**Background**
Tunnel and mine contractors drill a face, set rock anchors and grout them with three machines that wait for each other. They want one self-propelled three-boom rig that drills, anchors and grouts from a single set-up, with two crews anchoring while a third hole is drilled. It will be sold from the maker's catalogue.

**Goals**
- Cover a face 15 m wide and 12 m high from one position.
- Drill holes 4.5 m deep with the contractors' T38 rods and 64 mm bits.
- Set 3 m anchors of 25 mm with nuts of 41 mm across flats, from two platforms that each carry 250 kg and have at least six anchors at hand.
- Deliver 1,000 L/h of grout at 1.0 MPa.
- Drive without mains, climb 15° and turn with an inside radius of 2.5 m.

**Constraints**
- 120 rigs a year, at a selling price under €850,000.
- Mass 29.5 t, the limit of the usual low-loader.
- The carrier, supports drawn in and mirror out, no wider than 4.0 m.
- Work on site power: three-phase, 380 to 400 V, 160 A. No exhaust at the face while drilling.
- The driver is protected against falling rock to ISO 3449, level II.
- A loss of power, a pressed stop button or the failure of any one rope, chain or hose must not let a manned platform fall.
- Wet, gritty air; uneven floors; servicing with hand tools and a workshop crane.
- The maker is a steel fabricator and hydraulic machine builder. Its cutting table takes sheets up to 3 m and its saw bars up to 6 m. It has no foundry.

**Design reasoning**

**What the face asks of three booms**

The drill must reach a point 12 m up and 7.5 m to one side. Pressing the feed on the rock takes 30 kN on the drill boom and 20 kN on each anchoring boom. At full reach the feed bears on the rock about 12.0 m ahead of its boom's foot, so a sideways push twists that foot with 30 × 12.0 = 360 kN m. This case sizes the pins, turrets and tubes more than the weight does.

**A mast for the drill, low turrets for the platforms**

All three booms could pivot at deck height. With the side turrets 970 mm off the centreline, though, the middle boom would strike a level side boom after slewing a few degrees. I put it on a folding mast instead. Its knuckle stands about 6.0 m up and the level boom lies at 6.8 m, well above level side booms. For travel the mast folds back between two guard walls.

Rigid booms would be simpler, but one of 10 m would reach far past the nose on the road. Telescopes win. The middle boom has three sections, from 5.76 to 10.56 m. Each side boom has four, from 5.31 to 9.81 m, and carries a platform on a gooseneck.

**Thin tubes in a strong steel**

Structural steel S355 with 12 mm walls would add nearly 2 t to about 4 t of tube. I choose 8 mm walls in wear steel 450 HB, a quenched weldable plate, and count on only 690 MPa of yield. The estimated worst stress is 350 MPa with the relief valves open. S355 would have no margin there.

Side sections are sawn box tube. The middle boom is folded from half shells with an inside radius of 30 mm, as tighter bends crack this plate. Each half is two lengths, because the table takes 3 m, and the butt welds are staggered by 400 mm. Welds are made warm, and the toes across the tube are peened against fatigue.

The sections slide on acetal pads that cradle the corners, so load goes straight into the webs. On the side booms, shims take up tube tolerance and wear.

**Moving a manned telescope safely**

One 110 mm cylinder moves the second section, and leaf chains draw out the others. That is lighter than a cylinder per section. The most loaded pair of chains carries 78 kN. A rocker shares this, 39 kN on a chain bought for 190 kN, though the standard asks only 133 of this size. If one breaks, the other holds and a switch stops the work. The boom's second pair has a rocker too, but no switch. It needs one, with a cable that follows the second section in and out, or a first break there goes unseen.

**Turrets and main pins**

The three turrets use one type of bought slewing drive, rated for 800 kN m of tilting; the estimated worst is 729 kN m, so close that it has to be worked out from weighed parts. At 800 kN m the most loaded of the ring's 48 M20 studs takes 4 × 800 / (48 × 0.66) = 101 kN. The turret plates bridge the bolt circle with arches, so every stud can be used.

The mast's bushes sit 369 mm apart, so the twist loads each with 360 / 0.369 = 976 kN, or 122 MPa on 100 × 80 mm before weight is added. Hence 100 mm pins in quenched and tempered 42CrMo4, running in aluminium bronze.

**What each axis needs and gets**

The boom cylinders work at 28 MPa, with counterbalance valves as their brakes. Where these must hold 30 or 31, their settings and the cylinders' rating are still to be worked out.

- Slews: 30 × 11.6 = 348 kN m to hold when the drill pushes sideways. The worms hold 360 and turn with 80. At the relief setting it would be 418, so where the feed points across the boom, the controller keeps it within 9.5 m: 36 × 9.5 = 342.
- Mast: about 650 kN m with the drill pressed on the roof. Leaning back 14°, two 190 mm cylinders give 2 × 794 kN × 0.375 m = 595 kN m, so the valves hold about 31 MPa. At its most upright, 5° back, the load is about 690 and the lever only 0.318 m, which makes 38 MPa. There the controller cuts reach or thrust until the load is no more than 560 kN m, which makes 31.
- Middle lift, level: about 700 kN m; 1,064 kN × 0.67 m gives 713. With 2% in hand on an estimate, the exact load must be found, and reach or thrust cut to suit. Raised 10° toward a high roof, the lever is 0.61 m and the valves hold about 30 MPa.
- Side lift, level: about 330 kN m of weight; 563 kN × 0.956 m gives 538. Roof thrust raises the load to about 580, held at 30 MPa.
- Side telescope: under 160 kN of 266.
- Wrist pitch: about 60 kN m of 97. Wrist swing: up to 30 × 1.0 = 30 of 37.
- Feed roll: an estimated 41 kN m to hold; the drive holds 86 and turns with 24. Feed tilt: 20 × 0.66 at the rod + 10 × 0.41 at the foot = 17 from thrust and an estimated 16 from weight, of 39.
- Platform level: about 87 kN m of 97. Platform swing: 20 × 0.78 = 16 kN m to hold. Head roll: 20 × 0.51 = 10. Both use a drive that holds 43.
- Drill feed: 40 kN at the cylinder, 20 kN at the drill.

**Feeds that slide in grit**

A feed cylinder as long as the hole would need a far longer beam. A cylinder of 2,500 mm stroke carries two sheaves, and ropes move the drill 5,000 mm. The beams are extruded 6061-T6 aluminium. Stainless covers on their rails take the wear and can be changed.

Each bolting head pushes its anchor by roller chain. Driven friction wheels grip the anchor, and a rotary magazine holds eight.

**Carrier, power and supports**

A 129 kW diesel is there for travel; its pumps also feed the valve banks, so the booms can be stowed without mains. At the face a 75 kW electric motor drives two pumps of its own and draws 140 A. Running the diesel there would break the exhaust rule.

Both axles steer, for the tight junctions. The wheels pull 3.6 kN m × 3.8 × 6 / 0.685 m = 120 kN. A 15° slope takes 85 kN at 33.6 t.

Two splayed legs and two upright jacks carry the rig. The carrier's 17 t, centred some 3.7 m behind the front feet, resists about 620 kN m. Three booms stretched straight ahead use an estimated 350, and the drill's thrust on the roof adds about 270, which leaves nothing in hand. Both bolting heads pressing there too would add 330 and tip the rig. The controller therefore limits load moment, and frees the booms only when all four supports are down and loaded. Its limit must count every head's thrust and stay, by a margin still to be worked out, below 620 ahead and below 17 × 9.81 × 1.4 = 233 to the side, where the carrier's centre lies only 1.4 m inside the line of the feet. That costs reach or thrust near the roof and out to the sides.

**Fabrication at 120 a year**

Castings would suit the turrets, but there is no foundry and the volume is low. Turrets, frame, mast and platforms are cut plate and sawn box, welded. Slew seats and turret discs are faced after welding, since the drives need flat seats. The price aim settles this, and also the repeated use of a few pins, drives and plates. Drives, cylinders, axles, engine, pumps and rock drill are bought.

**Hoses, cables and stopping**

Hoses hang in loops under the middle boom. On the side booms they roll in a tray. Spring reels carry the control cable across the telescopes and measure their length. Five stop buttons cut the motor, the engine and the valves' supply; load valves and spring brakes then hold the booms and platforms.

**Assembly and service**

The frame is welded and its seats are faced. Power units, supports, running gear and bodywork follow. Turrets are lowered over their studs, and the nuts under the arches go on first, from the side. Telescopes are fitted out on trestles. The middle boom is built up first, from mast to feed, then each side boom with its platform and head. Cables that would be hard to reach later go in early, hoses and the other cables near the end, before covers and cabinet doors. The mouth pads of the telescopes and legs come out at the mouth once their bolts are drawn.

**Check against the brief**

- Face 15 × 12 m: in reach, but not yet met at the top corners. The middle turret slews to 53° each way, as with 45° holes square to the face would reach only 6.8 m to either side at 12 m up. There the feed's roll axis lies 8.86 m × sin 53° = 7.08 m aside, and the rod up to 0.53 m further, 7.61 m in all. The mast, upright for these holes, passes a level side boom by about 220 mm if that is slewed 12° outward, but all but touches one that points straight ahead, so the controller keeps the side boom out. How far a raised one must stand aside, and what the load-moment limit leaves of this reach, are still to be worked out. Capacity at full reach is to be tested.
- Holes 4.5 m deep, T38, 64 mm: met, 5.0 m of travel.
- Anchors: met on even rock, eight a side, laid in the feeder by hand. With only 80 mm of travel to spare, rough rock is to be tested. The controller closes and turns the feeder's wheels only while two keys of the crew's radio control are held down, one with each hand. A second worker is kept off them by instruction alone, which isn't enough: the wheels need a guard.
- Platforms, 250 kg: designed for 2,500 N; to be tested.
- Grout: met by rating at the pump, 1,200 L/h at 1.2 MPa; the pressure left at a raised platform is to be tested. Some 9 m of lift takes about 0.17 MPa, which leaves 0.03 for friction, so the hose's loss must be worked out and a stronger pump chosen if it is more.
- Driving without mains: met. Climbing 15°: met by calculation.
- Inside turning radius: not shown, an estimated 2.4 m. The inner wheels turn 37.4° and the outer 28.8°. By the inner ones the turn's centre lies 2.45 / tan 37.4° + 0.95 = 4.15 m from the rig's centreline, by the outer ones 2.45 / tan 28.8° − 0.95 = 3.51 m; the mean less half the width is 3.83 − 1.45 = 2.38 m. With 115 mm of steering travel instead of 120 it would be 2.6 m. The two centres alone give 2.70 and 2.06 m, so it must be measured, and the travel lengthened if it exceeds 2.5. The turned tyres clear the frame by about 90 mm.
- Mass: missed. The pieces add up to about 33.6 t. Nothing small sheds 4.1 t, so I ask the buyer: will a larger low-loader do, or must some parts travel apart?
- Carrier width: met, 3.55 m over mirror and leg foot. How the folded platforms lie for travel is still to be set out.
- Site power: met in running, 140 A for the motor and at most 6 A for the charger; starting is to be tested. Whether 75 kW feeds the drill and both anchoring crews at once is to be worked out. No exhaust at the face: met.
- Wet, grit and uneven floors: the jacks reach 250 mm and the splayed legs 205 mm below a level floor; the rest is to be tested. Servicing with hand tools and a workshop crane isn't shown, and has to be tried on the first rig.
- ISO 3449 level II: not shown. Whether a 15 mm canopy on four posts takes the 11,600 J clear of the driver has to be worked out; a drop test is due.
- Holding on failure: missed. With the booms level or raised it is provided for, and to be tested. Pointing down it is not assured, as the outer two sections rely on single return chains and friction. Each needs a second return chain that can hold alone, and a switch that shows a first break; room for the chain in the bulkheads has to be found.
- Price: not costed; that must be done against the €850,000 before release. Welded plate, shared pieces and bought drives serve it.

Two local peaks would exceed the 345 MPa yield of 25 mm S355 plate at full reach with the relief valves open: about 460 MPa at the toe of the side turret's cheek, and 410 MPa at the mast cylinders' lugs. These cheeks, and the lugs at both ends of the cylinders, are therefore cut from the booms' 690 MPa steel, and welded as warm. Both peaks need measuring on the first rig. The middle telescope's pads have less play than the tubes' scatter, so some are planed at assembly.

The model that follows doesn't yet have the switch on the side booms' second pair of chains, the second return chains with theirs, or the platforms' place for travel. Nor does it have the feeder wheels' guard, or the controller's program with its limits and two-key hold. These hold up its release, and so do the margin of the load-moment limit, the raised side booms' way past the mast, whatever else is still to be worked out, the costing and the buyer's answer on mass.

design.py (build123d, millimetres) builds the pieces and their assembly, and ends with product, the parts list, where each made piece names the folder of its shop programs. Part 1 of 7:

FILE: design.py
"""Three-boom tunnel rig that drills, anchors and grouts: a four-wheel carrier, a drill boom on a folding mast, and two platform booms with bolting heads."""

import functools
import itertools
import math
import re
from collections import defaultdict, namedtuple

from build123d import *


# ---- Sizes: the carrier (x across, y toward the cab, the front axle at y = 0)
HALF_WIDTH, SKIRT_T, SKIRT_Z = 1450, 6, 630
FLANK = HALF_WIDTH - SKIRT_T
SAW_L = 6000  # longer beams are two lengths, butt-welded
NOSE_Y, NOSE_T, TAIL_Y = -1120, 20, 6500
DECK_Z, DECK_T, DECK_Y, DECK_SEAM_Y = 1670, 15, -200, 2100
UNDER_DECK = DECK_Z - DECK_T
FENDER_Z = 1420
RAIL_X, RAIL_W, RAIL_H, RAIL_T = 470, 200, 500, 16
RAIL_Z, RAIL_IN, RAIL_OUT = UNDER_DECK - RAIL_H, RAIL_X - RAIL_W / 2, RAIL_X + RAIL_W / 2
CROSS_Y, CROSS_W, CROSS_H, DOUBLER_T = (2560, 3480), 200, 400, 20
WHEELBASE, AXLE_Z, TYRE_R, TYRE_W, RIM_R, ARCH_D = 4900, 730, 685, 380, 305, 1600
KINGPIN_X, WHEEL_OFFSET, HUB_FACE, WHEEL_DISC_T = 950, 310, 350, 14
STEER_ARM, STEER_EYE_X, STEER_TRAVEL = (120, -220), 430, 120  # the inner wheel turns 37 degrees and the outer 29
AXLE_PAD_Z, PINION_Y, GEARBOX_FLANGE_Y, CROWN_RATIO, HUB_RATIO = 130, 380, 220, 3.8, 6
AXLE_PLATE_T, AXLE_SWING = 25, 8  # the rear axle swings about its pinion
SADDLE_Z = RAIL_Z - AXLE_PLATE_T - AXLE_Z
LEG_SPLAY, LEG_FOOT, LEG_W, LEG_D, SLEEVE_W, SLEEVE_D = 35, (1720, 10), 280, 200, 320, 240
SLEEVE_FROM, SLEEVE_TO, LEG_TO, LEG_PINS = 880, 2330, 1525, (150, 2250)  # along the leg, from its foot
LEG_WALL, SLEEVE_WALL, SLEEVE_MOUTH_T, SLEEVE_DOUBLER_X = 12, 8, 40, 1390
LEG_PAD_L, LEG_PAD_W, LEG_PAD_T, LEG_PAD_BAR, SLEEVE_NIPPLE_X = 100, 150, 11.5, 15, 985
LEG_PAD_PEGS, LEG_PAD_BOLTS = ([(x, -41), (x, 41)] for x in (-20, 30))  # on the leg's tail, and in the sleeve's mouth
BOLSTER_Y = NOSE_Y + 2 * NOSE_T + SLEEVE_D
JACK, JACK_SEAT_Z, JACK_STROKE = (1320, 3720), UNDER_DECK - CROSS_H - 25, 800
SPARE_STROKE = 250  # of legs and jacks, beyond a level floor
LADDER_Y, LADDER_Z, FOOTHOLE = 3960, (830, 1110, 1420), (200, 170)
BAY_Y, BAY_Z, BAY_L, BAY_H, BAY_FRONT, BEARER_T = 1720, 920, 1420, 680, 880, 25
CABINET_D, TANK_D, BAY_T, BAFFLE_Y = 450, 600, 4, 220
SKIRT_SEAM_Y, HOOD_Y, HOOD_Z, HOOD_STEP_Z, HOOD_IN, SHEET = 3570, 3980, 2550, 2250, 400, 3
CAB_Y, CAB_Z, CAB_FLOOR_Z, CAB_STEP_Y = 5250, 2900, 1290, (5660, 5860)
CAB_POST_X, CAB_POST_Y = (437, 1370), (CAB_Y + 40, TAIL_Y - 45)  # the frame inside the cab
TRAY_Y = (680, 3250, 4100, 5900)  # compressor, water pump, batteries, fuel
HOOD_MIDDLE = (HOOD_IN + SHEET + HALF_WIDTH) / 2
MOTOR, ENGINE, MIXER, GROUT_PUMP = (-560, 1320), (920, 5400), (-HOOD_MIDDLE, 4880), (-930, 4300)
GUARD_X, BOOM_REST, DIAPHRAGM_Y = 345, (1130, 30), (1100, 1900, CROSS_Y[0], 3650, WHEELBASE)
SEAT_DIAPHRAGM = 260  # two more stand this far before and behind the middle turret's axis, under its bolts
NOSE_HOLE, LAMP_HOLE, MODULE_HOLE, LEG_HOLE = (620, 1150), (1180, 520), (640, 350), (0, 1900)  # cable ways
MIDDLE_HOLE, SLEW_HOLE, TURRET_HOLE, ENGINE_HOLE = (0, 2030), (970, 3640), (-170, 170), (640, 4080)  # cable ways
SUPPLY_HOLE, GANGWAY_HOLE = (300, 260), (0, 150)  # hose ways
NOSE_WAY, LARGE_WAY, PORT_D = 46, 110, 50  # holes for grommets and ports
MAINS_AT, EARTH_AT, WATER_AT, OIL_FILLER_AT, HOOD_VENT = (1700, 770), (1685, 1500), (3300, 770), (500, 600), (HOOD_MIDDLE, 4720)
DRILL_MODULE, MODULE_BANK, MODULE_AT, MODULE_SENSOR = (-260, -450), (-20, 380), (560, 380), (620, -140, 0)

# ---- Sizes: the booms (x along the link, z up, from the link's own pin)
SEAT_T, DRIVE_H, DISC_D, DISC_T, CHEEK_IN, CHEEK_T, GUSSET_X = 30, 100, 940, 40, 225, 25, 85
TURRET_Z = DECK_Z + SEAT_T + DRIVE_H + DISC_T
MAIN_PIN_D, MAIN_BUSH_D, MAIN_BOSS_D = 100, 110, 158  # at the booms' roots and the mast's two ends
CHEEK_Y, CHEEK_FOOT, CHEEK_TOE = CHEEK_IN + CHEEK_T / 2, 380, 130
STUD_ARCH, STUD_ROOM, STUD_OUT = (80, 70, 25), 35, 65  # where a turret's plate bridges the ring's bolt circle
SIDE_SLEW, MIDDLE_SLEW = (970, 2950), (0, 1500)
SIDE_PIVOT, SIDE_RAM_FOOT, SIDE_RAM_LUG, SIDE_AXIS_Z = (-350, 920), (300, 150), (2800, 85), 450
MAST_PIVOT, MAST_RAM_FOOT, MAST_LUG, KNUCKLE = (-450, 300), (-120, 605), (1250, -480), (3830, -150)
MAST_W, MAST_D, MAST_FROM, MAST_TO, MAST_SADDLE, MAST_SADDLE_T = 400, 500, 550, 3450, (1030, 1590), 50
MAST_END_T, MAST_END_L, STIFFENER = 15, MAST_D - 10, (MAST_W, 210, 15)
# From a mast's pin: the tube's end plate, the lower edge and the lean of the cross wall, and how far each flange opens from square to that wall
MastBox = namedtuple("MastBox", "reach wall lean spread")
FOOT_BOX = MastBox(MAST_FROM - MAST_END_T, (90, -STIFFENER[1] / 2), 0, 7)
HEAD_BOX = MastBox(KNUCKLE[0] - MAST_TO - MAST_END_T, (108, -KNUCKLE[1] - MAST_D / 2), 7, 7)
MIDDLE_RAM_LUG, MIDDLE_LUG_FOOT, MIDDLE_AXIS_Z = (685, 295), (-475, 65), 800
Stage = namedtuple("Stage", "w h length mouth")  # mouth: from the boom's pin, with the telescope closed
SIDE_STAGES = [Stage(400, 450, 3810, 3510), Stage(350, 400, 3500, 4110), Stage(300, 350, 3500, 4710), Stage(250, 300, 3500, 5310)]
MIDDLE_STAGES = [Stage(450, 580, 4800, 4660), Stage(400, 530, 4400, 5360), Stage(350, 480, 4000, 5760)]
WALL, PAD_GAP, PAD_PLAY, PAD_L, PAD_FLATS, PAD_X, PEG_D, PEG_IN, PAD_BOSS_D, PAD_BOSS_T = 8, 17, 0.6, 360, (44, 14), 75, 21, 21, 40, 15
PAD_T, SHIM_T = PAD_GAP - PAD_PLAY, 3  # a pad with its shim, and the shim on tubes of nominal size
KEEL_HALF, KEEL_SLOPE, SHELL_SEAM_Z, SHELL_STAGGER, MOUTH_DOUBLER_T = 80, 35, 40, 400, 6
SHELL_BEND_R, MIDDLE_PAD_L = 30, 400  # the radius inside, since quenched plate cracks in a tighter bend; the pads in those corners
COLLAR_T, COLLAR_RIM, ROLLER_EAR, ADJUSTER_EAR, BULKHEAD_T, BELLY_T = 15, 45, 96, 115, 25, 25
CHAIN_H, CHAIN_W, ROLLER_R, ROLLER_W = 15, 44, 62, 50  # leaf chain BL588, 190 kN
ROLLER_LUG_Y, TWIN_Y, RETURN_Y = ROLLER_W + (1 + COLLAR_T) / 2, ROLLER_W / 2, -90
CHAIN_LANES = {1: 12 + ROLLER_LUG_Y, 2: 12 - ROLLER_LUG_Y}  # the middle of each pair of chains, by the stage that carries its roller
CHAIN_BLOCK_L, MOUTH_ANCHOR_BOLTS = 80, [(-22, 38), (22, 38)]
ROPE_D, SHEAVE_R, SHEAVE_W, SHEAVE_REACH = 10, 65, 24, 85
TELESCOPE_NECK = 400  # from the cylinder's flange to its eye, closed
SIDE_STROKE, MIDDLE_STROKE = 1500, 2400  # of each stage
TIP_PIN, WRIST_PIN, LEVEL_FOOT, LEVEL_LUG, TIP_IN, TIP_T = (220, 270), (360, 270), (-1050, -245), (140, -335), 125, 15
FOOT_DOUBLER_T, PLUG_WELDS = 20, (65, 110, 155, 200)  # from the foot pin
NECK_W, NECK_T, POST, POST_D, POST_H = 246, 10, (1750, -1430), 280, 220
TRAY_OUT, TRAY_DROP, TRAY_FROM, TRAY_TO, HOSE_TUBE_L, HOSE_TUBE_END, HOSE_TUBE_Z = 340, -200, 500, 3300, 4000, -200, 240
SWING_AXIS, SWING_H, YOKE_REACH, YOKE_T = (400, -100), 420, 320, 20
YOKE_PLAY, YOKE_STOCK, YOKE_MILLED_TO = 0.2, 5, 130  # over the shaft; the depth and the reach of the milled faces
ARM_X, ARM_W, ARM_T, TILT_PIN, TILT_FOOT, TILT_LUG, FORK_IN, FORK_T = 860, 240, 15, (560, 520), (-230, -230), (1850, -200), 115, 25

# ---- Sizes: the platforms (x outboard, y toward the carrier, from the underside of the keel)
FLOOR_HALF, FLOOR_FRONT, FLOOR_BACK, FLOOR_Z, FLOOR_T, KEEL_X, KEEL_T = 920, -400, 560, 260, 4, 340, 20
RAILING_H, RAILING, TOE_H, PEDESTAL_GUSSET_X = 1150, 40, 100, 230
DROP_BAR_W, DROP_BAR_H = 70, 80  # across the way in, at the back
ROLL_Z, CRADLE_NECK = 550, 280
SHIELD_X, SHIELD_Y, SHIELD_Z, DAVIT, DAVIT_Z, DAVIT_TURN = 400, -150, (1620, 2240), (-800, 10), 1950, 160

# ---- Sizes: the feeds (x toward the rock, z from the cradle's axis toward the rod)
CRADLE_W, CRADLE_H, SADDLE_T, SHOE_L, SHOE_H, SHOE_Y = 200, 180, 12, 160, 66, 128
BEAM_H, BEAM_HALF, BEAM_WALL, LIP_Y, LIP_Z, LIP_TIP, LIP_ROOT, LIP_EDGE, COVER_T = 220, 85, 12, 112, 95, 10, 7, 4, 1.5
BEAM_Z = CRADLE_H / 2 + SADDLE_T + SHOE_H / 2 + LIP_Z
CARRIAGE_Z = BEAM_Z + LIP_Z + SHOE_H / 2
ROD_HEIGHT, END_T, FEED_TAIL_T = 140, 12, 15
ROD_Z = CARRIAGE_Z + SADDLE_T + ROD_HEIGHT
DRILL_CRADLE, DRILL_CRADLE_Z, DRILL_SADDLES, DRILL_BEAM = (-600, 2150), 150, (-500, 1350, 1650), (-4250, 3040)
DRILL_ADVANCE_PIN, DRILL_ADVANCE_OUT, CRADLE_CHEEK_T = 1000, 450, 12
DRILL_X, REEL_X, GUIDE_X, FEED_STROKE, ROD_L = -2900, -4000, 440, 2500, 5525
FEED_RAM_Z, FEED_BAR_Z, FEED_BAR_BOLTS, FEED_SHEAVES = BEAM_Z, BEAM_Z + 43, (-3450, -1700), (-3780, -250)
FEED_BAR_T, SHEAVE_RISE = 25, BEARER_T  # the return rope runs this far above the feed rope
FEED_ROPE_Z = FEED_BAR_Z + FEED_BAR_T + (SHEAVE_W + 1) / 2
RETURN_ROPE_Z = FEED_ROPE_Z + SHEAVE_RISE
DEAD_END_Y, ROPE_ANCHOR, ROPE_FORK_L, ROPE_STUD = -54, (-310, 52), 120, (-55, 55, 160)
FORK_PINS = [(40, -45), (-40, RETURN_ROPE_Z - CARRIAGE_Z)]  # under the drill's carriage
HEAD_CRADLE, HEAD_SADDLES, HEAD_BEAM, DRIVE_BOX_L = (-580, 780), (-480, 680), (-1150, 1840), 290
HEAD_ADVANCE_PIN, HEAD_ADVANCE_OUT, DRIVER_X, PUSH_STROKE = -430, 600, -960, 2000
FEEDER_X, FEEDER_Y, FEEDER_Z, JAW_PIVOT_X, JAW_RAM_Y, JAW_RAM_L = 2200, 100, 230, 1960, -240, 400
JAW_T, JAW_LUG_T, STRAP_T, JAW_LUG_REACH = 25, 20, 15, JAW_PIVOT_X - HEAD_BEAM[1] - END_T
CHAIN_DROP, TENSIONER_X, CHAIN_END_X = 45, 184, -130  # under the driver's carriage
PUSH_CHAIN_H = 21  # roller chain 16B-1 is 36.1 wide over its pins and 41.5 over a connecting link; its idler's fork is 51 wide
SPROCKET, IDLER_X = (HEAD_BEAM[0] - 160, BEAM_Z + 38), HEAD_BEAM[1] - SHEAVE_REACH
FRAME_Y, FRAME_POSTS, SPINE_Z, SPINE_D, MAGAZINE_Z, MAGAZINE, CUP_D, CUP_T = -230, (-610, 340), 700, 88.9, 980, (-860, 2480), 320, 4
MAGAZINE_SHAFT_D, STAR_X, COLLAR_X, MIDDLE_CUP_X, HOOP_X = 70, (-560, 480, 1750), (-430, -60, 600, 1830), 170, 800

# ---- Sizes: bought drives and their bolt patterns
# foot, head: cross tubes that fill a wide fork; valve: the top of the valve block, in radii of the barrel; rod_pin: where it differs from the foot's
Ram = namedtuple("Ram", "bore od rod pin eye closed stroke foot head valve rod_pin", defaults=[0, 0, 1.5, None])
SIDE_RAM = Ram(160, 194, 100, 80, 90, 2005, 1310)
MAST_RAM = Ram(190, 220, 90, 80, 80, 980, 615, rod_pin=MAIN_PIN_D)
LIFT_RAM = Ram(220, 264, 125, 80, 90, 1890, 1390)
LEVEL_RAM = Ram(140, 160, 60, 50, 60, 825, 525, foot=190, head=90, valve=1.35)
LEG_RAM = Ram(110, 130, 70, 50, 60, 1450, 900, foot=220, head=156)
TILT_RAM = Ram(100, 121, 45, 50, 60, 1610, 480, foot=224, head=90)
DRILL_ADVANCE_RAM = Ram(63, 76, 45, 50, 40, 1750, 1500)
HEAD_ADVANCE_RAM = Ram(63, 76, 45, 50, 40, 1400, 1000)
JAW_RAM = Ram(32, 42, 20, 30, 30, 375, 50, foot=50, head=40)
RAM_LUG_Y, EYE_LUG_Y = 58, 55.5  # to the middle of the lugs beside a large and a small cylinder's eye
OIL_MPA, TELESCOPE_BORE, TELESCOPE_OD, TELESCOPE_ROD, SPROCKET_R = 28, 110, 130, 63, 45
Ring = namedtuple("Ring", "flange housing ring bore fixed_circle turning_circle fixed_count turning_count fixed_bolt turning_bolt flange_t worms")
LARGE_RING, SMALL_RING = Ring(900, 760, 720, 300, 830, 660, 60, 48, 24, 20, 42, (-1, 1)), Ring(470, 370, 340, 120, 425, 290, 8, 8, 16, 16, 18, (-1,))
TWIN_RING = SMALL_RING._replace(fixed_count=32, turning_count=24, worms=(-1, 1))
CLEAR = {6: 6.6, 8: 9, 12: 13.5, 16: 17.5, 20: 22, 24: 26}
PITCH = {4: 0.7, 6: 1, 8: 1.25, 12: 1.75, 16: 2, 20: 2.5, 24: 3}
PIN_HEAD_T, PIN_FLAT = 8, 1  # the flat on a head lies this far outside the shank
PIN_PLAY, PIN_FLOAT, CAP_T, SMALL_BORES, LARGE_BORES = 0.25, 0.4, 6, (30, 50), (80, 90, MAIN_PIN_D)
REAMED = (10, 9.97, PEG_D)  # a cross pin's slip fit and its press fit; a pad's peg
Socket = namedtuple("Socket", "kind at out rating", defaults=[{}])
PLUGS = {"M12": (16, 40), "M23": (30, 64), "Deutsch": (22, 26), "SB50": (42, 32), "SB175": (66, 55), "heavy-duty": (90, 60)}  # the socket's diameter, and the plug's length

Pose = namedtuple("Pose", "name hand slew lift out level swing roll")
SIDE_POSES = [Pose("left", 1, 12, 4, 900, 12.5, -12, 15), Pose("right", -1, 12, 2.6, 850, 7, -11, 16)]
MAST_ANGLE, MIDDLE_LIFT, MIDDLE_OUT, WRIST_PITCH, FEED_ROLL = 104, 4.6, 2300, 2.5, 10.5

S355, S235, C45, CRMO, GALVANISED = "structural steel S355", "mild steel S235", "steel C45", "alloy steel 42CrMo4", "galvanised steel DX51D"
# The boom tubes, the side turrets' cheeks, the cheeks that hold the mast's two pins, and the mast cylinders' lugs are of a quenched, weldable steel
# that yields at 690 MPa or more. They are welded warm
# with low-hydrogen wire, and the toes of the welds across them are peened against fatigue
BOOM_STEEL = "wear steel 450 HB"
ORANGE, GREY, BEIGE, BLACK, YELLOW, ZINC = "#e8782a paint", "#353b42 paint", "#c6c0ac paint", "#1d1f22 paint", "#d2a52c paint", "zinc steel"
X, Y, Z = Vector(1, 0, 0), Vector(0, 1, 0), Vector(0, 0, 1)
BOTH, CUT = (-1, 1), Mode.SUBTRACT


# ---- Patterns, sketches and features that many pieces share
def polar(r, angle):
    return r * math.cos(math.radians(angle)), r * math.sin(math.radians(angle))


def circle_of(d, count, start=0.0):
    return [polar(d / 2, start + 360 * k / count) for k in range(count)]


def corners(dx, dy, at=(0, 0)):
    return [(at[0] + i * dx / 2, at[1] + k * dy / 2) for i in BOTH for k in BOTH]


def sized(points, d, at=(0, 0)):
    return [(at[0] + x, at[1] + y, d) for x, y in points]


def bored(x, y, d=80, side=-1):
    # A large bore, and two holes by which its plate is screwed down on the mill
    return [(x, y, d), *((x + dx, y + side * 55, CLEAR[6]) for dx in (-45, 45) if d in LARGE_BORES)]


def fixed_bolts(ring):
    """Bolts are left out where a worm lies."""
    return [(x, y) for x, y in circle_of(ring.fixed_circle, ring.fixed_count, 180 / ring.fixed_count) if all(side * x < ring.housing / 2 - 50
            for side in ring.worms)]


def turning_bolts(ring):
    """The whole circle. On a turret it starts half a pitch round, so that a spanner reaches each nut from the flank of its plate."""
    return circle_of(ring.turning_circle, ring.turning_count, 180 / ring.turning_count if ring is LARGE_RING else 0)


def off_plate(x, y):
    """From the middle of a turret's nearest cheek, gusset or lug to a point on its disc."""
    ways = [Y * (y - math.copysign(CHEEK_Y, y)), X * (x - math.copysign(GUSSET_X, x)), Y * (y - math.copysign(RAM_LUG_Y, y))]
    return min(ways if x > 0 else ways[:2], key=abs)


def arch_middle(off):
    """How far along a turret's plate its studs stand, if the plate lies this far from the axis."""
    along = [x for x, y in turning_bolts(LARGE_RING) if x > 0 and abs(y - off) < STUD_ROOM]
    return sum(along) / len(along)


def stud_arch(x, foot=0):
    """The opening over those studs, in the foot of the plate."""
    w, h, r = STUD_ARCH
    return rect(x - w / 2, foot - 2 * r, x + w / 2, foot + h, r)


WHEEL_STUDS = circle_of(335, 10, 18)  # ISO 4107: ten studs M22 x 1.5 on 335, bore 281
AXLE_BOLTS, JACK_BOLTS, UNIT_BOLTS, ENGINE_BOLTS = corners(120, 300), corners(170, 170), corners(440, 300), corners(640, 900)
SHAFT_BOLTS, TELESCOPE_BOLTS, VALVE_BOLTS = circle_of(130, 4, 45), corners(160, 90), corners(440, 140)
SWING_FOOT, SWING_BOLTS = (400, 360), [(side * 170, z) for side in BOTH for z in range(-150, 151, 60)]
YOKE_BOLTS, BEAM_BOLTS, DRILL_BOLTS, DRIVER_BOLTS = circle_of(170, 10), corners(176, 2 * LIP_Z), [*corners(200, 250), (0, -125), (0, 125)], corners(300, 220)
SHOE_BOLTS, FOOT_BOLTS, ADVANCE_BOLTS = corners(100, 2 * SHOE_Y), corners(130, 44), corners(90, 120)
MOTOR_BOLTS = [(-73, 0), (73, 0)]  # SAE B two-bolt flange


def hexagon(flats):
    return circle_of(flats / math.cos(math.pi / 6), 6)


def rect(x0, y0, x1, y1, r=0):
    return [(x0 + r, y0 + r, r), (x1 - r, y0 + r, r), (x1 - r, y1 - r, r), (x0 + r, y1 - r, r)]


def centred(w, h, r=0, at=(0, 0)):
    return rect(at[0] - w / 2, at[1] - h / 2, at[0] + w / 2, at[1] + h / 2, r)


def symmetric(half):
    return [*half, *((-p[0], *p[1:]) for p in reversed(half))]


def contour(points, anticlockwise=False):
    """The face inside a taut band round corners (x, y) and circles (x, y, r); a negative r is a hollow."""
    points = [(Vector(p[0], p[1]), p[2] if len(p) > 2 else 0) for p in points]
    if not anticlockwise and sum(a.cross(b).Z for (a, _), (b, _) in zip(points, points[1:] + points[:1])) < 0:
        points.reverse()
    spans = list(zip(points, points[1:] + points[:1]))
    normals = [math.degrees(math.atan2((b - a).Y, (b - a).X) - math.acos((ra - rb) / (b - a).length)) for (a, ra), (b, rb) in spans]
    edges = []
    for ((a, ra), (b, rb)), here, onward in zip(spans, normals, normals[1:] + normals[:1]):
        edges.append(Edge.make_line(a + Vector(polar(ra, here)), b + Vector(polar(rb, here))))
        if rb:
            turn = (onward - here) % math.copysign(360, rb)
            edges.append(Edge.make_three_point_arc(*(b + Vector(polar(rb, here + turn * f)) for f in (0, 0.5, 1))))
    return Face(Wire(edges))


def blank(outline, holes=(), windows=(), plane=Plane.XY):
    """The sketch of a plate: its outline or diameter, less round holes (x, y, d) and windows."""
    with BuildSketch(plane) as sketch:
        if isinstance(outline, list):
            add(contour(outline))
        else:
            Circle(outline / 2)
        openings = [Face(Wire.make_circle(d / 2, Plane((x, y, 0)))) for x, y, d in holes] + [contour(w) for w in windows]
        if openings:
            add(openings, mode=CUT)
    return sketch.sketch


def bend_radius(t):
    return 4 if t <= 3 else 2.5 * t


def folded(line, t, plane=Plane.XZ, radius=None):
    """The section of a sheet of thickness t that is bent along this middle line."""
    line, r = [Vector(p) for p in line], (radius or bend_radius(t)) + t / 2
    lefts = [Z.cross(b - a).normalized() for a, b in zip(line, line[1:])]
    right, left = [tuple(line[0] - lefts[0] * t / 2)[:2]], [tuple(line[0] + lefts[0] * t / 2)[:2]]
    for p, a, b in zip(line[1:], lefts, lefts[1:]):
        hand = math.copysign(1, a.cross(b).Z)
        centre = p + (a + b) * (hand * r / (1 + a.dot(b)))
        right.append((centre.X, centre.Y, hand * r + t / 2))
        left.append((centre.X, centre.Y, t / 2 - hand * r))
    ends = [tuple(line[-1] + lefts[-1] * (side * t / 2))[:2] for side in BOTH]
    return plane * contour(right + ends + left[::-1], anticlockwise=True)


def box_section(w, h, wall, plane=Plane.YZ):
    return blank(centred(w, h, 2 * wall), windows=[centred(w - 2 * wall, h - 2 * wall, wall)], plane=plane)


def pipe_section(d, wall, plane=Plane.YZ):
    return blank(d, [(0, 0, d - 2 * wall)], plane=plane)


def half_section(points):
    """The (r, z) outline of a turned piece."""
    return Plane.XZ * contour(points)


def ring_section(bore, d, length, c=1):
    r0, r1 = bore / 2, d / 2
    return half_section([(r0 + c, 0), (r1 - c, 0), (r1, c), (r1, length - c), (r1 - c, length), (r0 + c, length), (r0, length - c), (r0, c)])


def block(x0, x1, y0, y1, z0, z1, r=0, mode=Mode.ADD):
    """A box feature, its edges rounded by r."""
    box = Solid.make_box(x1 - x0, y1 - y0, z1 - z0, Plane((x0, y0, z0)))
    add(box.fillet(r, box.edges()) if r else box, mode=mode)


def drum(d, way, start, end, at=(0, 0, 0), mode=Mode.ADD):
    """A round feature from start to end along a way."""
    add(Solid.make_cylinder(d / 2, end - start, Plane(Vector(at) + way * start, z_dir=way)), mode=mode)


def bore(d, way, start, end, at=(0, 0, 0)):
    drum(d, way, start, end, at, CUT)


def thread(d, way, start, end, at=(0, 0, 0), male=False, pitch=None):
    return {"male": male, "d": d, "pitch": pitch or PITCH[d], "from": list(Vector(at) + way * start), "to": list(Vector(at) + way * end)}


def tap(threads):
    for t in threads:
        run = Vector(t["to"]) - Vector(t["from"])
        drum(t["d"], run.normalized(), 0, run.length, t["from"], Mode.ADD if t["male"] else CUT)


def sockets(listed):
    for socket in listed:
        d = PLUGS[socket.kind.split()[0]][0]
        drum(d, socket.out, -14, 0, socket.at)
        bore(d - 4, socket.out, -9, 0, socket.at)
        drum(d - 8, socket.out, -9, 0, socket.at)


# ---- The list of pieces, filled in by the line above each piece's function
PIECES = {}


def registered(entry, plugs=()):
    def register(function):
        make, stem = functools.cache(function), function.__name__.removeprefix("make_")
        make.title = re.sub(r"\bm(?=\d)", "M", stem.replace("_", " ").capitalize())
        make.sockets = plugs
        PIECES[make.title] = entry if "bought" in entry else {"folder": stem, **entry}
        return make
    return register


def made(material, finish, **more):
    return registered({"material": material, "finish": finish, **more})


def bought(name, finish=None, kg=None, material="steel", plugs=(), **more):
    return registered({"bought": name, "finish": finish, "material": material, "grams": round(kg * 1000), **more} if kg else {"bought": name}, plugs)


# ---- Pieces: bolts, pins and bushes
def hexagon_bolt(d, length):
    """Every bolt is set with threadlocker."""
    flats, head = {6: (10, 4), 8: (13, 5.3), 12: (18, 7.5), 16: (24, 10), 20: (30, 12.5), 24: (36, 15)}[d]
    with BuildPart() as p:
        with BuildSketch():
            RegularPolygon(flats / 2, 6, major_radius=False)
        extrude(amount=head)
        drum(d, Z, -length, 0)
    return p.part


@bought("ISO4017 M6x12 10.9")
def make_bolt_m6x12():
    return hexagon_bolt(6, 12)


@bought("ISO4017 M8x20 10.9")
def make_bolt_m8x20():
    return hexagon_bolt(8, 20)


@bought("ISO4017 M8x30 10.9")
def make_bolt_m8x30():
    return hexagon_bolt(8, 30)


@bought("ISO4017 M12x30 10.9")
def make_bolt_m12x30():
    return hexagon_bolt(12, 30)


@bought("ISO4017 M16x40 10.9")
def make_bolt_m16x40():
    return hexagon_bolt(16, 40)


@bought("ISO4017 M20x50 10.9")
def make_bolt_m20x50():
    return hexagon_bolt(20, 50)


@bought("ISO4762 M24x70 12.9")
def make_cap_screw_m24x70():
    with BuildPart() as p:
        drum(36, Z, 0, 24)
        drum(24, Z, -70, 0)
        extrude(blank(hexagon(19), plane=Plane.XY.offset(12)), 12, mode=CUT)
    return p.part


def nipple(z):
    extrude(blank(hexagon(9), plane=Plane.XY.offset(z)), 4)
    drum(4.6, Z, z + 4, z + 7)
    drum(6.5, Z, z + 7, z + 11)


@bought("grease nipple DIN 71412 A, M8 x 1.25", ZINC, 0.005, threads=[thread(8, Z, 0, -7, male=True)])
def make_grease_nipple():
    with BuildPart() as p:
        nipple(0)
        drum(8, Z, -7, 0)
        bore(2.5, Z, -7, 9)
    return p.part


@bought("greaseable bolt M20 x 35, 8.8, drilled through, with nipple", ZINC, 0.15, threads=[thread(20, Z, 0, -35, male=True)])
def make_pad_bolt():
    """Pegs a mouth pad, and leads grease through it to the tube that slides there."""
    with BuildPart() as p:
        extrude(blank(hexagon(30)), 12.5)
        drum(20, Z, -35, 0)
        nipple(12.5)
        bore(2.5, Z, -35, 21)
    return p.part


def nut(d, flats, height):
    with BuildPart() as p:
        extrude(blank(hexagon(flats), [(0, 0, d)]), height)
    return p.part


@bought("ISO4032 M20x2.5 class 10")
def make_nut_m20():
    return nut(20, 30, 18)


@bought("weld nut DIN 929 M8", "steel", 0.006, threads=[thread(8, Z, 0, 6.5)])
def make_weld_nut_m8():
    return nut(8, 14, 6.5)


def headed_pin(d, grip, flat=False):
    """A pin with a head at one end, and a tapped hole for its cap at the other. Where a bush turns on it, a flat on the head lies against a stop."""
    r, head, end = (d - PIN_PLAY) / 2, d / 2 + 7, grip + PIN_FLOAT
    with BuildPart() as p:
        revolve(half_section([(0, -PIN_HEAD_T), (head - 1, -PIN_HEAD_T), (head, 1 - PIN_HEAD_T), (head, 0), (r, 0), (r, end - 2), (r - 1, end), (0, end)]), Axis.Z)
        bore(12, Z, end - 28, end)
        bore(10.2, Z, end - 34, end)
        if flat:
            block(d / 2 + PIN_FLAT, head + 1, -head, head, -PIN_HEAD_T, 0, mode=CUT)
    return p.part


@made(CRMO, ZINC)
def make_main_pin():
    return headed_pin(MAIN_PIN_D, grip=500, flat=True)


@made(CRMO, ZINC)
def make_mast_pin():
    return headed_pin(80, grip=353, flat=True)


@made(CRMO, ZINC)
def make_ram_pin():
    return headed_pin(80, grip=141, flat=True)


@made(CRMO, ZINC)
def make_middle_telescope_pin():
    return headed_pin(50, grip=500)


@made(CRMO, ZINC)
def make_side_telescope_pin():
    return headed_pin(50, grip=440)


@made(CRMO, ZINC)
def make_tip_pin():
    return headed_pin(50, grip=280, flat=True)


@made(CRMO, ZINC)
def make_level_pin():
    return headed_pin(50, grip=250, flat=True)


@made(CRMO, ZINC)
def make_tube_pin():
    return headed_pin(50, grip=200)


@made(CRMO, ZINC)
def make_roller_pin():
    return headed_pin(50, grip=ROLLER_W + 1 + 2 * COLLAR_T, flat=True)


@made(CRMO, ZINC)
def make_twin_roller_pin():
    """Also for the rod eyes of the level and tilt cylinders."""
    return headed_pin(50, grip=2 * ROLLER_W + 1 + 2 * COLLAR_T, flat=True)


@made(CRMO, ZINC)
def make_jaw_pin():
    return headed_pin(30, grip=JAW_T + 1 + 2 * JAW_LUG_T)


@made(S355, ORANGE)
def make_pin_stop():
    with BuildPart() as p:
        extrude(blank(rect(0, -25, 14, 25)), -PIN_HEAD_T)
    return p.part


def pin_cap(d):
    with BuildPart() as p:
        extrude(blank(d + 14, [(0, 0, CLEAR[12])]), CAP_T)
    return p.part


@made(S235, ZINC)
def make_pin_cap_80():
    """For the pins of 80 and of 100."""
    return pin_cap(MAIN_PIN_D)


@made(S235, ZINC)
def make_pin_cap_50():
    """For the pins of 50 and of 30."""
    return pin_cap(50)


TIP_BOSS_D, WELD_GAP = 98, 0.2
GREASE_Z = 50  # from the outer end of a main boss to its nipple


@made("bronze CuAl10", "bronze")
def make_main_bush():
    # Grease runs round its back in a groove, and reaches the pin through four holes
    with BuildPart() as p:
        revolve(ring_section(MAIN_PIN_D, MAIN_BUSH_D + 0.1, 80), Axis.Z)  # 0.1 tight in its boss
        revolve(half_section(rect(MAIN_BUSH_D / 2 - 1.5, GREASE_Z - 5, MAIN_BUSH_D / 2 + 1, GREASE_Z + 5)), Axis.Z, mode=CUT)
        for way in circle_of(2, 4, 45):
            bore(5, Vector(way), 20, 80, Z * GREASE_Z)
    return p.part


@bought("self-lubricating bronze bush with graphite plugs, 50 x 60 x 50", "bronze", 0.35, "bronze")
def make_tip_bush():
    with BuildPart() as p:
        revolve(ring_section(50, 60.1, 50), Axis.Z)  # 0.1 tight in its boss or roller
    return p.part


@made(S355, ORANGE)
def make_main_boss():
    with BuildPart() as p:
        revolve(ring_section(MAIN_BUSH_D, MAIN_BOSS_D, 80), Axis.Z)
        bore(8, -X, 20, MAIN_BOSS_D, Z * GREASE_Z)
    return p.part


@made(S355, ORANGE)
def make_tip_boss():
    with BuildPart() as p:
        revolve(ring_section(60, TIP_BOSS_D, 50), Axis.Z)
    return p.part


def lug(d, reach, foot, t):
    """An eye for a pin of d at the origin, standing on a face that lies reach below it."""
    with BuildPart() as p:
        extrude(blank([(-foot / 2, -reach), (foot / 2, -reach), (0, 0, d + 5)], bored(0, 0, d), plane=Plane.XZ), t / 2, both=True)
    return p.part


# ---- Pieces: cylinders, slewing drives, motors and valves
def ram_name(ram):
    return f"hydraulic cylinder {ram.bore}/{ram.rod} x {ram.stroke}, 280 bar, with counterbalance valve and greased eyes"


def ram_bottom(ram):
    return max(1.25 * ram.pin + 10, 0.75 * ram.od)


def ram_port(ram):
    return ram_bottom(ram) + 10 + ram.od / 3, 0, ram.valve * ram.od / 2


def ram_barrel(ram, length=None, turn=0):
    """From the foot's eye along x; the pin lies along y, the valve block on +z, or turned from there."""
    start, r = ram_bottom(ram), ram.od / 2
    end = length or ram.closed - 1.5 * ram.pin
    with BuildPart() as p:
        drum(ram.od, X, start, end)
        extrude(blank([(0, 0, 0.9 * ram.pin), (start, -0.6 * r), (start, 0.6 * r)], [(0, 0, ram.pin)], plane=Plane.XZ), ram.eye / 2, both=True)
        if ram.foot:
            extrude(pipe_section(1.7 * ram.pin, 0.35 * ram.pin, Plane.XZ), ram.foot / 2, both=True)
        with Locations(Rot(turn, 0, 0)):
            block(start + 10, start + 10 + 1.3 * r, -0.5 * r, 0.5 * r, 0.8 * r, ram.valve * r)
            drum(0.2 * r, X, start + r, end - 0.5 * r, (0, 0, (ram.valve - 0.3) * r))
            block(end - 0.7 * r, end - 0.3 * r, -0.2 * r, 0.2 * r, 0.9 * r, (ram.valve - 0.1) * r)
        bore(ram.bore, X, start + 20, start + 60 + ram.stroke)
        bore(ram.rod + 0.1, X, start + 20, end)
    return p.part


def ram_rod(ram):
    """From the rod's eye, back along x to its piston."""
    piston, pin = ram_bottom(ram) + 20 - ram.closed, ram.rod_pin or ram.pin
    with BuildPart() as p:
        drum(ram.rod, X, piston, -1.3 * ram.pin)
        drum(ram.bore - 0.1, X, piston, piston + 40)
        extrude(blank([(0, 0, 0.9 * pin), (-1.3 * ram.pin, 0.4 * ram.rod), (-1.3 * ram.pin, -0.4 * ram.rod)], [(0, 0, pin)], plane=Plane.XZ),
                ram.eye / 2, both=True)
        if ram.head:
            extrude(pipe_section(1.7 * ram.pin, 0.35 * ram.pin, Plane.XZ), ram.head / 2, both=True)
    return p.part


@bought(ram_name(SIDE_RAM), ORANGE, 165)
def make_side_lift_barrel():
    return ram_barrel(SIDE_RAM)


@bought(ram_name(SIDE_RAM), "chrome", 115)
def make_side_lift_rod():
    return ram_rod(SIDE_RAM)


@bought(ram_name(MAST_RAM), ORANGE, 115)
def make_mast_barrel():
    return ram_barrel(MAST_RAM)


@bought(ram_name(MAST_RAM), "chrome", 55)
def make_mast_rod():
    return ram_rod(MAST_RAM)


@bought(ram_name(LIFT_RAM), ORANGE, 270)
def make_middle_lift_barrel():
    return ram_barrel(LIFT_RAM, turn=90)


@bought(ram_name(LIFT_RAM), "chrome", 165)
def make_middle_lift_rod():
    return ram_rod(LIFT_RAM)


@bought(ram_name(LEVEL_RAM), ORANGE, 46)
def make_level_barrel():
    return ram_barrel(LEVEL_RAM)


@bought(ram_name(LEVEL_RAM), "chrome", 25)
def make_level_rod():
    return ram_rod(LEVEL_RAM)


SUPPORT_SENSOR = ", stroke and pressure sensor, CAN, 24 V 1 W"
LEG_SOCKETS = [Socket("M12 8", (ram_bottom(LEG_RAM) + 4, side * 16, 80), -X) for side in BOTH]


@bought(ram_name(LEG_RAM) + SUPPORT_SENSOR, ORANGE, 55, plugs=LEG_SOCKETS)
def make_leg_barrel():
    with BuildPart() as p:
        add(ram_barrel(LEG_RAM))
        sockets(LEG_SOCKETS)
    return p.part


@bought(ram_name(LEG_RAM) + SUPPORT_SENSOR, "chrome", 46)
def make_leg_rod():
    return ram_rod(LEG_RAM)


@bought(ram_name(TILT_RAM), ORANGE, 53)
def make_tilt_barrel():
    return ram_barrel(TILT_RAM, length=1450)


@bought(ram_name(TILT_RAM), "chrome", 22)
def make_tilt_rod():
    return ram_rod(TILT_RAM)


@bought(ram_name(DRILL_ADVANCE_RAM), ORANGE, 21)
def make_drill_advance_barrel():
    return ram_barrel(DRILL_ADVANCE_RAM)


@bought(ram_name(DRILL_ADVANCE_RAM), "chrome", 22)
def make_drill_advance_rod():
    return ram_rod(DRILL_ADVANCE_RAM)


@bought(ram_name(HEAD_ADVANCE_RAM), ORANGE, 17)
def make_head_advance_barrel():
    return ram_barrel(HEAD_ADVANCE_RAM)


@bought(ram_name(HEAD_ADVANCE_RAM), "chrome", 18)
def make_head_advance_rod():
    return ram_rod(HEAD_ADVANCE_RAM)


@bought(ram_name(JAW_RAM), ORANGE, 2.8)
def make_jaw_barrel():
    return ram_barrel(JAW_RAM)


@bought(ram_name(JAW_RAM), "chrome", 1.5)
def make_jaw_rod():
    return ram_rod(JAW_RAM)

def telescope_barrel(stroke):
    # Flanged at its gland; the rod points back toward the boom's root
    with BuildPart() as p:
        extrude(blank(centred(200, 140, 15), sized(TELESCOPE_BOLTS, CLEAR[20]), plane=Plane.YZ), -25)
        drum(TELESCOPE_OD, X, 0, stroke + 100)
        bore(TELESCOPE_BORE, X, 30, stroke + 80)
        bore(TELESCOPE_ROD + 0.1, X, -25, 30)
    return p.part


def telescope_rod(stroke, outer):
    """Its cross tube fills the outer section, so that the pin is loaded next to the walls."""
    end = TELESCOPE_NECK + stroke + 80
    with BuildPart() as p:
        drum(TELESCOPE_ROD, X, 30, end)
        drum(TELESCOPE_BORE - 0.1, X, end - 50, end)
        extrude(blank(96, [(0, 0, 50)], plane=Plane.XZ), outer.w / 2 - 15, both=True)
    return p.part


@bought(f"hydraulic cylinder {TELESCOPE_BORE}/{TELESCOPE_ROD} x {SIDE_STROKE}, front flange, 280 bar, with counterbalance valve", BLACK, 58)
def make_side_telescope_barrel():
    return telescope_barrel(SIDE_STROKE)


@bought(f"hydraulic cylinder {TELESCOPE_BORE}/{TELESCOPE_ROD} x {SIDE_STROKE}, front flange, 280 bar, with counterbalance valve", "chrome", 65)
def make_side_telescope_rod():
    return telescope_rod(SIDE_STROKE, SIDE_STAGES[0])


@bought(f"hydraulic cylinder {TELESCOPE_BORE}/{TELESCOPE_ROD} x {MIDDLE_STROKE}, front flange, 280 bar, with counterbalance valve", BLACK, 85)
def make_middle_telescope_barrel():
    return telescope_barrel(MIDDLE_STROKE)


@bought(f"hydraulic cylinder {TELESCOPE_BORE}/{TELESCOPE_ROD} x {MIDDLE_STROKE}, front flange, 280 bar, with counterbalance valve", "chrome", 89)
def make_middle_telescope_rod():
    return telescope_rod(MIDDLE_STROKE, MIDDLE_STAGES[0])


WORM_Z = 48


def slew_sockets(ring):
    return [Socket("M12 8", (-ring.housing / 2 - 60, side * 15, WORM_Z), -X) for side in BOTH]


def motor_lead(ring, side=-1):
    """Where the hoses leave a worm's motor."""
    return [(side * (ring.housing / 2 + 10), side * y, WORM_Z) for y in (270, 345)]


def slew_housing(ring):
    with BuildPart() as p:
        extrude(blank(ring.flange, sized(fixed_bolts(ring), CLEAR[ring.fixed_bolt])), ring.flange_t)
        extrude(blank(ring.housing, plane=Plane.XY.rotated((0, 0, 90))), DRIVE_H - 12)
        for side in ring.worms:
            worm = (side * (ring.housing / 2 + 10), 0, WORM_Z)
            drum(88, Y, -130, 130, worm)
            drum(76, Y * side, 120, 270, worm)  # orbital motor and brake
            drum(50, Y * side, -170, -120, worm)  # encoder
        sockets(slew_sockets(ring))
        bore(ring.ring + 0.2, Z, 30, DRIVE_H)
        bore(ring.ring + 16.2, Z, 30, 60.2)
        bore(ring.bore, Z, 0, 30)
    return p.part


def slew_threads(ring):
    # The large ring comes with a stud in every hole, since no bolt could be put in under a turret's plates
    studded = ring is LARGE_RING
    return [thread(ring.turning_bolt, Z, DRIVE_H, DRIVE_H + (STUD_OUT if studded else -35), (x, y, 0), male=studded) for x, y in turning_bolts(ring)]


def slew_ring(ring):
    with BuildPart() as p:
        drum(ring.ring, Z, 30.1, DRIVE_H)
        drum(ring.ring + 16, Z, 30.1, 60.1)
        bore(ring.bore, Z, 30, DRIVE_H)
        tap(slew_threads(ring))
    return p.part


LARGE_DRIVE = ("slewing drive 28 inch on a three-row roller ring, twin worm gearbox 90:1 with two hydraulic motors, brakes and absolute encoder, "
               "2 x 40 kN m; holds 2 x 180, tilting 800 kN m; with 48 studs M20 10.9")
SMALL_DRIVE = "slewing drive 12 inch, worm gearbox 78:1 with hydraulic motor, brake and absolute encoder, 12 kN m; holds 43 kN m"
TWIN_DRIVE = "slewing drive 12 inch, twin worm gearbox 78:1 with two hydraulic motors, brakes and absolute encoder, 2 x 12 kN m; holds 2 x 43 kN m"


@bought(LARGE_DRIVE, ORANGE, 190, plugs=slew_sockets(LARGE_RING))
def make_large_slew_housing():
    return slew_housing(LARGE_RING)


@bought(LARGE_DRIVE, "blackened steel", 170, threads=slew_threads(LARGE_RING))
def make_large_slew_ring():
    return slew_ring(LARGE_RING)


@bought(SMALL_DRIVE, ORANGE, 42, plugs=slew_sockets(SMALL_RING))
def make_small_slew_housing():
    return slew_housing(SMALL_RING)


@bought(SMALL_DRIVE, "blackened steel", 38, threads=slew_threads(SMALL_RING))
def make_small_slew_ring():
    return slew_ring(SMALL_RING)


@bought(TWIN_DRIVE, ORANGE, 62, plugs=slew_sockets(TWIN_RING))
def make_twin_slew_housing():
    return slew_housing(TWIN_RING)


@bought(TWIN_DRIVE, "blackened steel", 38, threads=slew_threads(TWIN_RING))
def make_twin_slew_ring():
    return slew_ring(TWIN_RING)


GEAR_MOTOR = "hydraulic orbital motor 250 cm3 with bearing neck, 700 N m"
MOTOR_NECK, MOTOR_SHAFT_END, MOTOR_PIN_Z = 195, 270, 215


@bought(GEAR_MOTOR, ORANGE, 17)
def make_gear_motor():
    with BuildPart() as p:
        extrude(blank([(-73, 0, 18), (0, 0, 60), (73, 0, 18), (0, 0, 60)], sized(MOTOR_BOLTS, CLEAR[12])), 15)
        drum(112, Z, 15, MOTOR_NECK - 25)
        drum(90, Z, 15, MOTOR_NECK)
        drum(100, Z, -150, 0)
        block(-34, 34, -34, 34, -215, -150, 5)
        bore(32.1, Z, 100, MOTOR_NECK)
        bore(50.2, Z, 99.9, 120.1)
    return p.part


@bought(GEAR_MOTOR, "steel", 1.3)
def make_gear_motor_shaft():
    with BuildPart() as p:
        drum(31.96, Z, 100, MOTOR_SHAFT_END)
        drum(50, Z, 100, 120)
        bore(10, X, -16, 16, (0, 0, MOTOR_PIN_Z))
    return p.part


@bought("hardened dowel pin ISO 8734, 10 m6 x 50", "steel", 0.031)
def make_short_cross_pin():
    with BuildPart() as p:
        drum(10, Z, -50 / 2, 50 / 2)
    return p.part


@bought("hardened dowel pin ISO 8734, 10 m6 x 70", "steel", 0.043)
def make_long_cross_pin():
    with BuildPart() as p:
        drum(10, Z, -70 / 2, 70 / 2)
    return p.part


def valve_sections(count, length):
    return [length * ((k + 0.5) / count - 0.5) for k in range(count)]


def valve_bank(plugs, count=8, length=400):
    with BuildPart() as p:
        extrude(blank(centred(length + 80, 180, 10), sized(corners(length + 40, 140), CLEAR[12])), 12)
        block(-length / 2, length / 2, -60, 60, 12, 110)
        for x in valve_sections(count, length):
            drum(40, Y, -115, 115, (x, 0, 65))  # solenoids
            drum(26, Z, 110, 150, (x, 0, 0))  # hose fittings
        sockets(plugs)
    return p.part


BUS_SOCKETS, COIL_SOCKETS = [Socket("M12 8", (side * 206, 0, 75), X * side) for side in BOTH], [Socket("M23 19", (206, 0, 75), X)]


@bought("proportional valve bank, eight sections, with CAN electronics, 24 V 10 W", "#8d9094 paint", 38, plugs=BUS_SOCKETS)
def make_valve_bank():
    return valve_bank(BUS_SOCKETS)


@bought("proportional valve bank, eight sections, sixteen pilot solenoids 24 V 0.3 A", "#8d9094 paint", 36, plugs=COIL_SOCKETS)
def make_head_valve_bank():
    return valve_bank(COIL_SOCKETS)


DRILL_BANK = (12, 540)  # sections, length
DRILL_BANK_BOLTS, DRILL_BANK_SOCKETS = corners(DRILL_BANK[1] + 40, 140), [Socket("M12 8", (side * (DRILL_BANK[1] / 2 + 6), 0, 75), X * side) for side in BOTH]


@bought("proportional valve bank, twelve sections, with CAN electronics, 24 V 15 W", "#8d9094 paint", 52, plugs=DRILL_BANK_SOCKETS)
def make_drill_valve_bank():
    return valve_bank(DRILL_BANK_SOCKETS, *DRILL_BANK)


@bought("valve block with two cartridges and four hose fittings", "aluminium", 2.2, "aluminium")
def make_valve_block():
    with BuildPart() as p:
        sensor_flange()
        block(-22, 22, -55, 55, 0, 70, 2)
        for z in (22, 52):
            drum(20, Y, -80, 80, (0, 0, z))
        for y in (-28, 28):
            extrude(blank(hexagon(24), plane=Plane((0, y, 70))), 18)
    return p.part


# ---- Pieces: what every telescope has
SIDE_CORNER, TOP_CORNER, CHINE_CORNER, KEEL_CORNER = (90, 2 * WALL), *((turn, SHELL_BEND_R + WALL) for turn in (90, 90 - KEEL_SLOPE, KEEL_SLOPE))


def mitre(corner, off):
    """The point that lies this far outside both faces of a tube's corner (turn, radius)."""
    return off * math.tan(math.radians(corner[0] / 2)), off


def peg_y(corner):
    return -mitre(corner, corner[1])[0] - PEG_IN


def wear_pad(corner):
    # Cradles a corner of the inner tube and sits in that of the outer, so that the load goes straight into the webs; acetal
    (turn, r), t = corner, PAD_T
    long, short = (mitre(corner, r)[0] + flat for flat in PAD_FLATS)
    toe, lift = polar(short, -turn), polar(t, 90 - turn)
    with BuildPart() as p:
        outline = [(-long, 0), (*mitre(corner, -r), -r), toe, (toe[0] + lift[0], toe[1] + lift[1]), (*mitre(corner, t + WALL - r), r - WALL), (-long, t)]
        extrude(Plane.YZ * contour(outline, anticlockwise=True), MIDDLE_PAD_L / 2, both=True)
        for side in BOTH:
            bore(PEG_D, Z, 0, t, (side * (MIDDLE_PAD_L / 2 - PAD_X), peg_y(corner), 0))
    return p.part


def corner_liner(t, inner_r, outer_r, hole, off=0):
    """A pad or shim round a side boom's corner, with its holes `off` further from the corner than a pad's."""
    long, short = (SIDE_CORNER[1] + flat + off for flat in PAD_FLATS)
    with BuildPart() as p:
        outline = [(-long, 0), (-inner_r, -inner_r, -inner_r), (0, -short), (t, -short), (t - outer_r, t - outer_r, outer_r), (-long, t)]
        extrude(Plane.YZ * contour(outline, anticlockwise=True), PAD_L / 2, both=True)
        for side in BOTH:
            bore(hole, Z, 0, t, (side * (PAD_L / 2 - PAD_X), peg_y(SIDE_CORNER) - off, 0))
    return p.part


@made("acetal (POM)", "white plastic")
def make_side_pad():
    # The raw tubes stray by up to 2.75 a side, so each pair is measured and fitted to 0.6 of play. Shims, 0 to 6 in leaves of 0.5 to 3, fill the wider
    # of its two gaps, and the pad's other leg is planed to suit the narrower. Wear is taken up in the same way
    return corner_liner(PAD_T - SHIM_T, 2 * WALL, WALL, PEG_D)


@made(GALVANISED, ZINC)
def make_mouth_shim():
    """Between a mouth pad and the outer tube."""
    return corner_liner(SHIM_T, WALL - SHIM_T, WALL, PEG_D + 0.5, PAD_T - SHIM_T)


@made(GALVANISED, ZINC)
def make_tail_shim():
    """Between the inner tube and a tail pad."""
    return corner_liner(SHIM_T, 2 * WALL, 2 * WALL + SHIM_T, PEG_D + 0.5, -SHIM_T)


@made("acetal (POM)", "white plastic")
def make_top_pad():
    return wear_pad(TOP_CORNER)


@made("acetal (POM)", "white plastic")
def make_chine_pad():
    return wear_pad(CHINE_CORNER)


@made("acetal (POM)", "white plastic")
def make_keel_pad():
    return wear_pad(KEEL_CORNER)


@made(S355, GREY)
def make_pad_peg():
    # Put through a tube's tail from inside, and welded round its head. It is 0.04 tight in its pad's reamed hole, to keep that on until the next tube shuts it in
    r = PEG_D / 2 + 0.02
    with BuildPart() as p:
        revolve(half_section([(0, -2 * WALL), (PAD_BOSS_D / 2, -2 * WALL), (PAD_BOSS_D / 2, -WALL), (r, -WALL), (r, 11), (r - 1, 12), (0, 12)]), Axis.Z)
    return p.part


@made(S235, ORANGE)
def make_pad_boss():
    """Takes the bolt whose tip pegs a mouth pad."""
    with BuildPart() as p:
        extrude(blank(PAD_BOSS_D, [(0, 0, 20)]), PAD_BOSS_T)
    return p.part


@made(C45, ZINC)
def make_chain_roller():
    tread, flange = ROLLER_R - CHAIN_H / 2, (ROLLER_W - CHAIN_W - 1) / 2
    with BuildPart() as p:
        revolve(ring_section(60, 2 * tread + 13, ROLLER_W, 0.5), Axis.Z)
        revolve(half_section(rect(tread, flange, ROLLER_R, ROLLER_W - flange)), Axis.Z, mode=CUT)
    return p.part


@made(S355, ORANGE)
def make_roller_lug():
    with BuildPart() as p:
        extrude(blank([(-SHEAVE_REACH, -46), (0, 0, 46), (-SHEAVE_REACH, 46)], [(0, 0, 50)]), COLLAR_T / 2, both=True)
    return p.part


@made(S355, ORANGE)
def make_collar_rib():
    """Stands between a mouth's two collars, behind a roller or an adjuster. The same blank doubles the feet of the turrets' cheeks."""
    with BuildPart() as p:
        extrude(blank(rect(COLLAR_T - 2 * PAD_X, 0, -COLLAR_T, ROLLER_EAR - 6), plane=Plane.XZ), COLLAR_T / 2, both=True)
    return p.part


ADJUSTER = (-2 * PAD_X - 72, 45)
ROCKER_T, ROCKER_H, ROCKER_ARM, ROCKER_RIDGE, ROCKER_VANE, ROCKER_TRAVEL = 30, 45, 50, (6, 4), (95, 10), 2.5
SLACK_SWITCH = (-2 * PAD_X - ROCKER_T - 34, 148)  # from the first stage's mouth


@bought("chain anchor bolt M20 with end block and pin", ZINC, 0.75, threads=[thread(20, X, *ADJUSTER[::-1], male=True)])
def make_chain_adjuster():
    with BuildPart() as p:
        drum(20, X, *ADJUSTER)
        block(ADJUSTER[1], ADJUSTER[1] + 40, -18, 18, -12, 12, 2)
    return p.part


@made(C45, ZINC)
def make_chain_rocker():
    # Rocks 5 degrees each way on its ridge, until an arm lies on the collar. The vane on one arm shows that it is level
    (ridge, lift), (reach, vane_t), half = ROCKER_RIDGE, ROCKER_VANE, ROCKER_H / 2
    with BuildPart() as p:
        block(-half, half, -ROCKER_ARM, ROCKER_ARM, 0, ROCKER_T - lift)
        block(-half, half, -ridge / 2, ridge / 2, 0, ROCKER_T)
        block(-half, half, 0, reach, 0, vane_t)
        for flank in BOTH:
            bore(23, Z, 0, ROCKER_T, (0, flank * TWIN_Y, 0))
    return p.part


def chain_comb(start, end):
    """The slots that take a leaf chain's last plates, and the pin through them."""
    for y in (-12, -4, 4, 12):
        block(start, end, y - 2, y + 2, -CHAIN_H, CHAIN_H, mode=CUT)
    drum(6, Y, -18, 18, ((start + end) / 2, 0, 0))


@bought("weld-on anchor block for leaf chain BL588, with its pin", "steel", 0.35)
def make_chain_block():
    with BuildPart() as p:
        block(0, CHAIN_BLOCK_L, -20, 20, -CHAIN_H / 2, CHAIN_H / 2)
        chain_comb(CHAIN_BLOCK_L - 18, CHAIN_BLOCK_L)
    return p.part


@bought("flanged anchor for leaf chain BL588, with its pin", ZINC, 0.95)
def make_mouth_anchor():
    # Bears on a collar's face, and is bolted on once the next tube is in
    with BuildPart() as p:
        extrude(blank(rect(-40, -CHAIN_H / 2, 40, 55, 4), sized(MOUTH_ANCHOR_BOLTS, CLEAR[16]), plane=Plane.YZ), 25)
        block(-50, 0, -20, 20, -CHAIN_H / 2, CHAIN_H / 2)
        chain_comb(-50, -32)
    return p.part


@bought("steel rope sheave 138 x 24 for ropes to 10, on a full-complement roller bearing 30 x 62 x 20, 65 kN static", ZINC, 2.2)
def make_sheave():  # on the drill feed it carries up to 40 kN
    rim, groove = SHEAVE_R + 4, ROPE_D / 2 + 0.5
    with BuildPart() as p:
        revolve(ring_section(30, 2 * rim, SHEAVE_W, 0.5), Axis.Z)
        revolve(half_section(rect(SHEAVE_R - groove, SHEAVE_W / 2 - groove, rim, SHEAVE_W / 2 + groove)), Axis.Z, mode=CUT)
    return p.part


def keeled(stage, grow=0.0):
    """The right half of the middle boom's section, from the keel up, grown outward."""
    w, h, slope = stage.w / 2 + grow, stage.h / 2 + grow, math.radians(KEEL_SLOPE)
    keel = KEEL_HALF + (w - MIDDLE_STAGES[1].w / 2) * math.tan(slope / 2)
    return [(keel, -h), (w, -h + (w - keel) * math.tan(slope)), (w, h)]


def girth(stage, grow):
    """The outline of a stage's tube with its round corners, grown outward."""
    if stage in SIDE_STAGES:
        return centred(stage.w + 2 * grow, stage.h + 2 * grow, 2 * WALL + grow)
    r = SHELL_BEND_R + WALL
    return symmetric(sized(keeled(stage, -r), r + grow))


def chain_side(stage):
    """Chains run under the side booms and on top of the middle boom."""
    return -1 if stage in SIDE_STAGES else 1


def pad_seats(stage, x, off=0):
    """The pads on the corners of a stage's tube, standing this far off it: each one's piece, its place, and the place of its peg."""
    if stage in SIDE_STAGES:
        half = [(make_side_pad, SIDE_CORNER, (stage.w / 2, up * stage.h / 2), 0, 90 * up) for up in BOTH]
    else:
        half = zip((make_keel_pad, make_chine_pad, make_top_pad), (KEEL_CORNER, CHINE_CORNER, TOP_CORNER), keeled(stage), (-90, KEEL_SLOPE - 90, 0),
                   (0, KEEL_SLOPE, 90))
    for (make, corner, at, out, along), side in itertools.product(half, BOTH):
        at, out, along = (Vector(0, side * y, z) for y, z in (at, polar(1, out), polar(1, along)))
        place = Plane(at + X * x, along.cross(out), out).location * Pos(0, *mitre(corner, off))
        yield make, place, place * Pos(0, peg_y(corner), -off)


def tail_seats(stage, x):
    """The same, x from a stage's tail, where a side boom's pads lie on their shims."""
    return pad_seats(stage, x - stage.length, SHIM_T if stage in SIDE_STAGES else 0)


def telescope_pin_x(stages):
    return stages[1].mouth - stages[1].length - BULKHEAD_T - TELESCOPE_NECK


def stage_holes(stages, k):
    """Drills stage k for its pad bolts, its pad pegs and the cylinder's pin."""
    stage = stages[k]
    for *_, peg in pad_seats(stages[k + 1], -PAD_X, PAD_PLAY) if stage is not stages[-1] else ():
        bore(CLEAR[20], Plane(peg).z_dir, PAD_GAP - 1, PAD_GAP + WALL + 1, peg.position)
    for *_, peg in tail_seats(stage, PAD_X) if k else ():
        bore(PEG_D + 0.5, Plane(peg).z_dir, -WALL - 1, 1, peg.position)
    if k == 0:
        bore(50, Y, -stage.w, stage.w, (telescope_pin_x(stages) - stage.mouth, 0, 0))


def adjuster_z(stage):
    """A chain leaves the next stage's roller in line with its adjuster."""
    return chain_side(stage) * (stage.h / 2 - 2 * WALL - 1.5 * PAD_GAP + 2 * ROLLER_R)
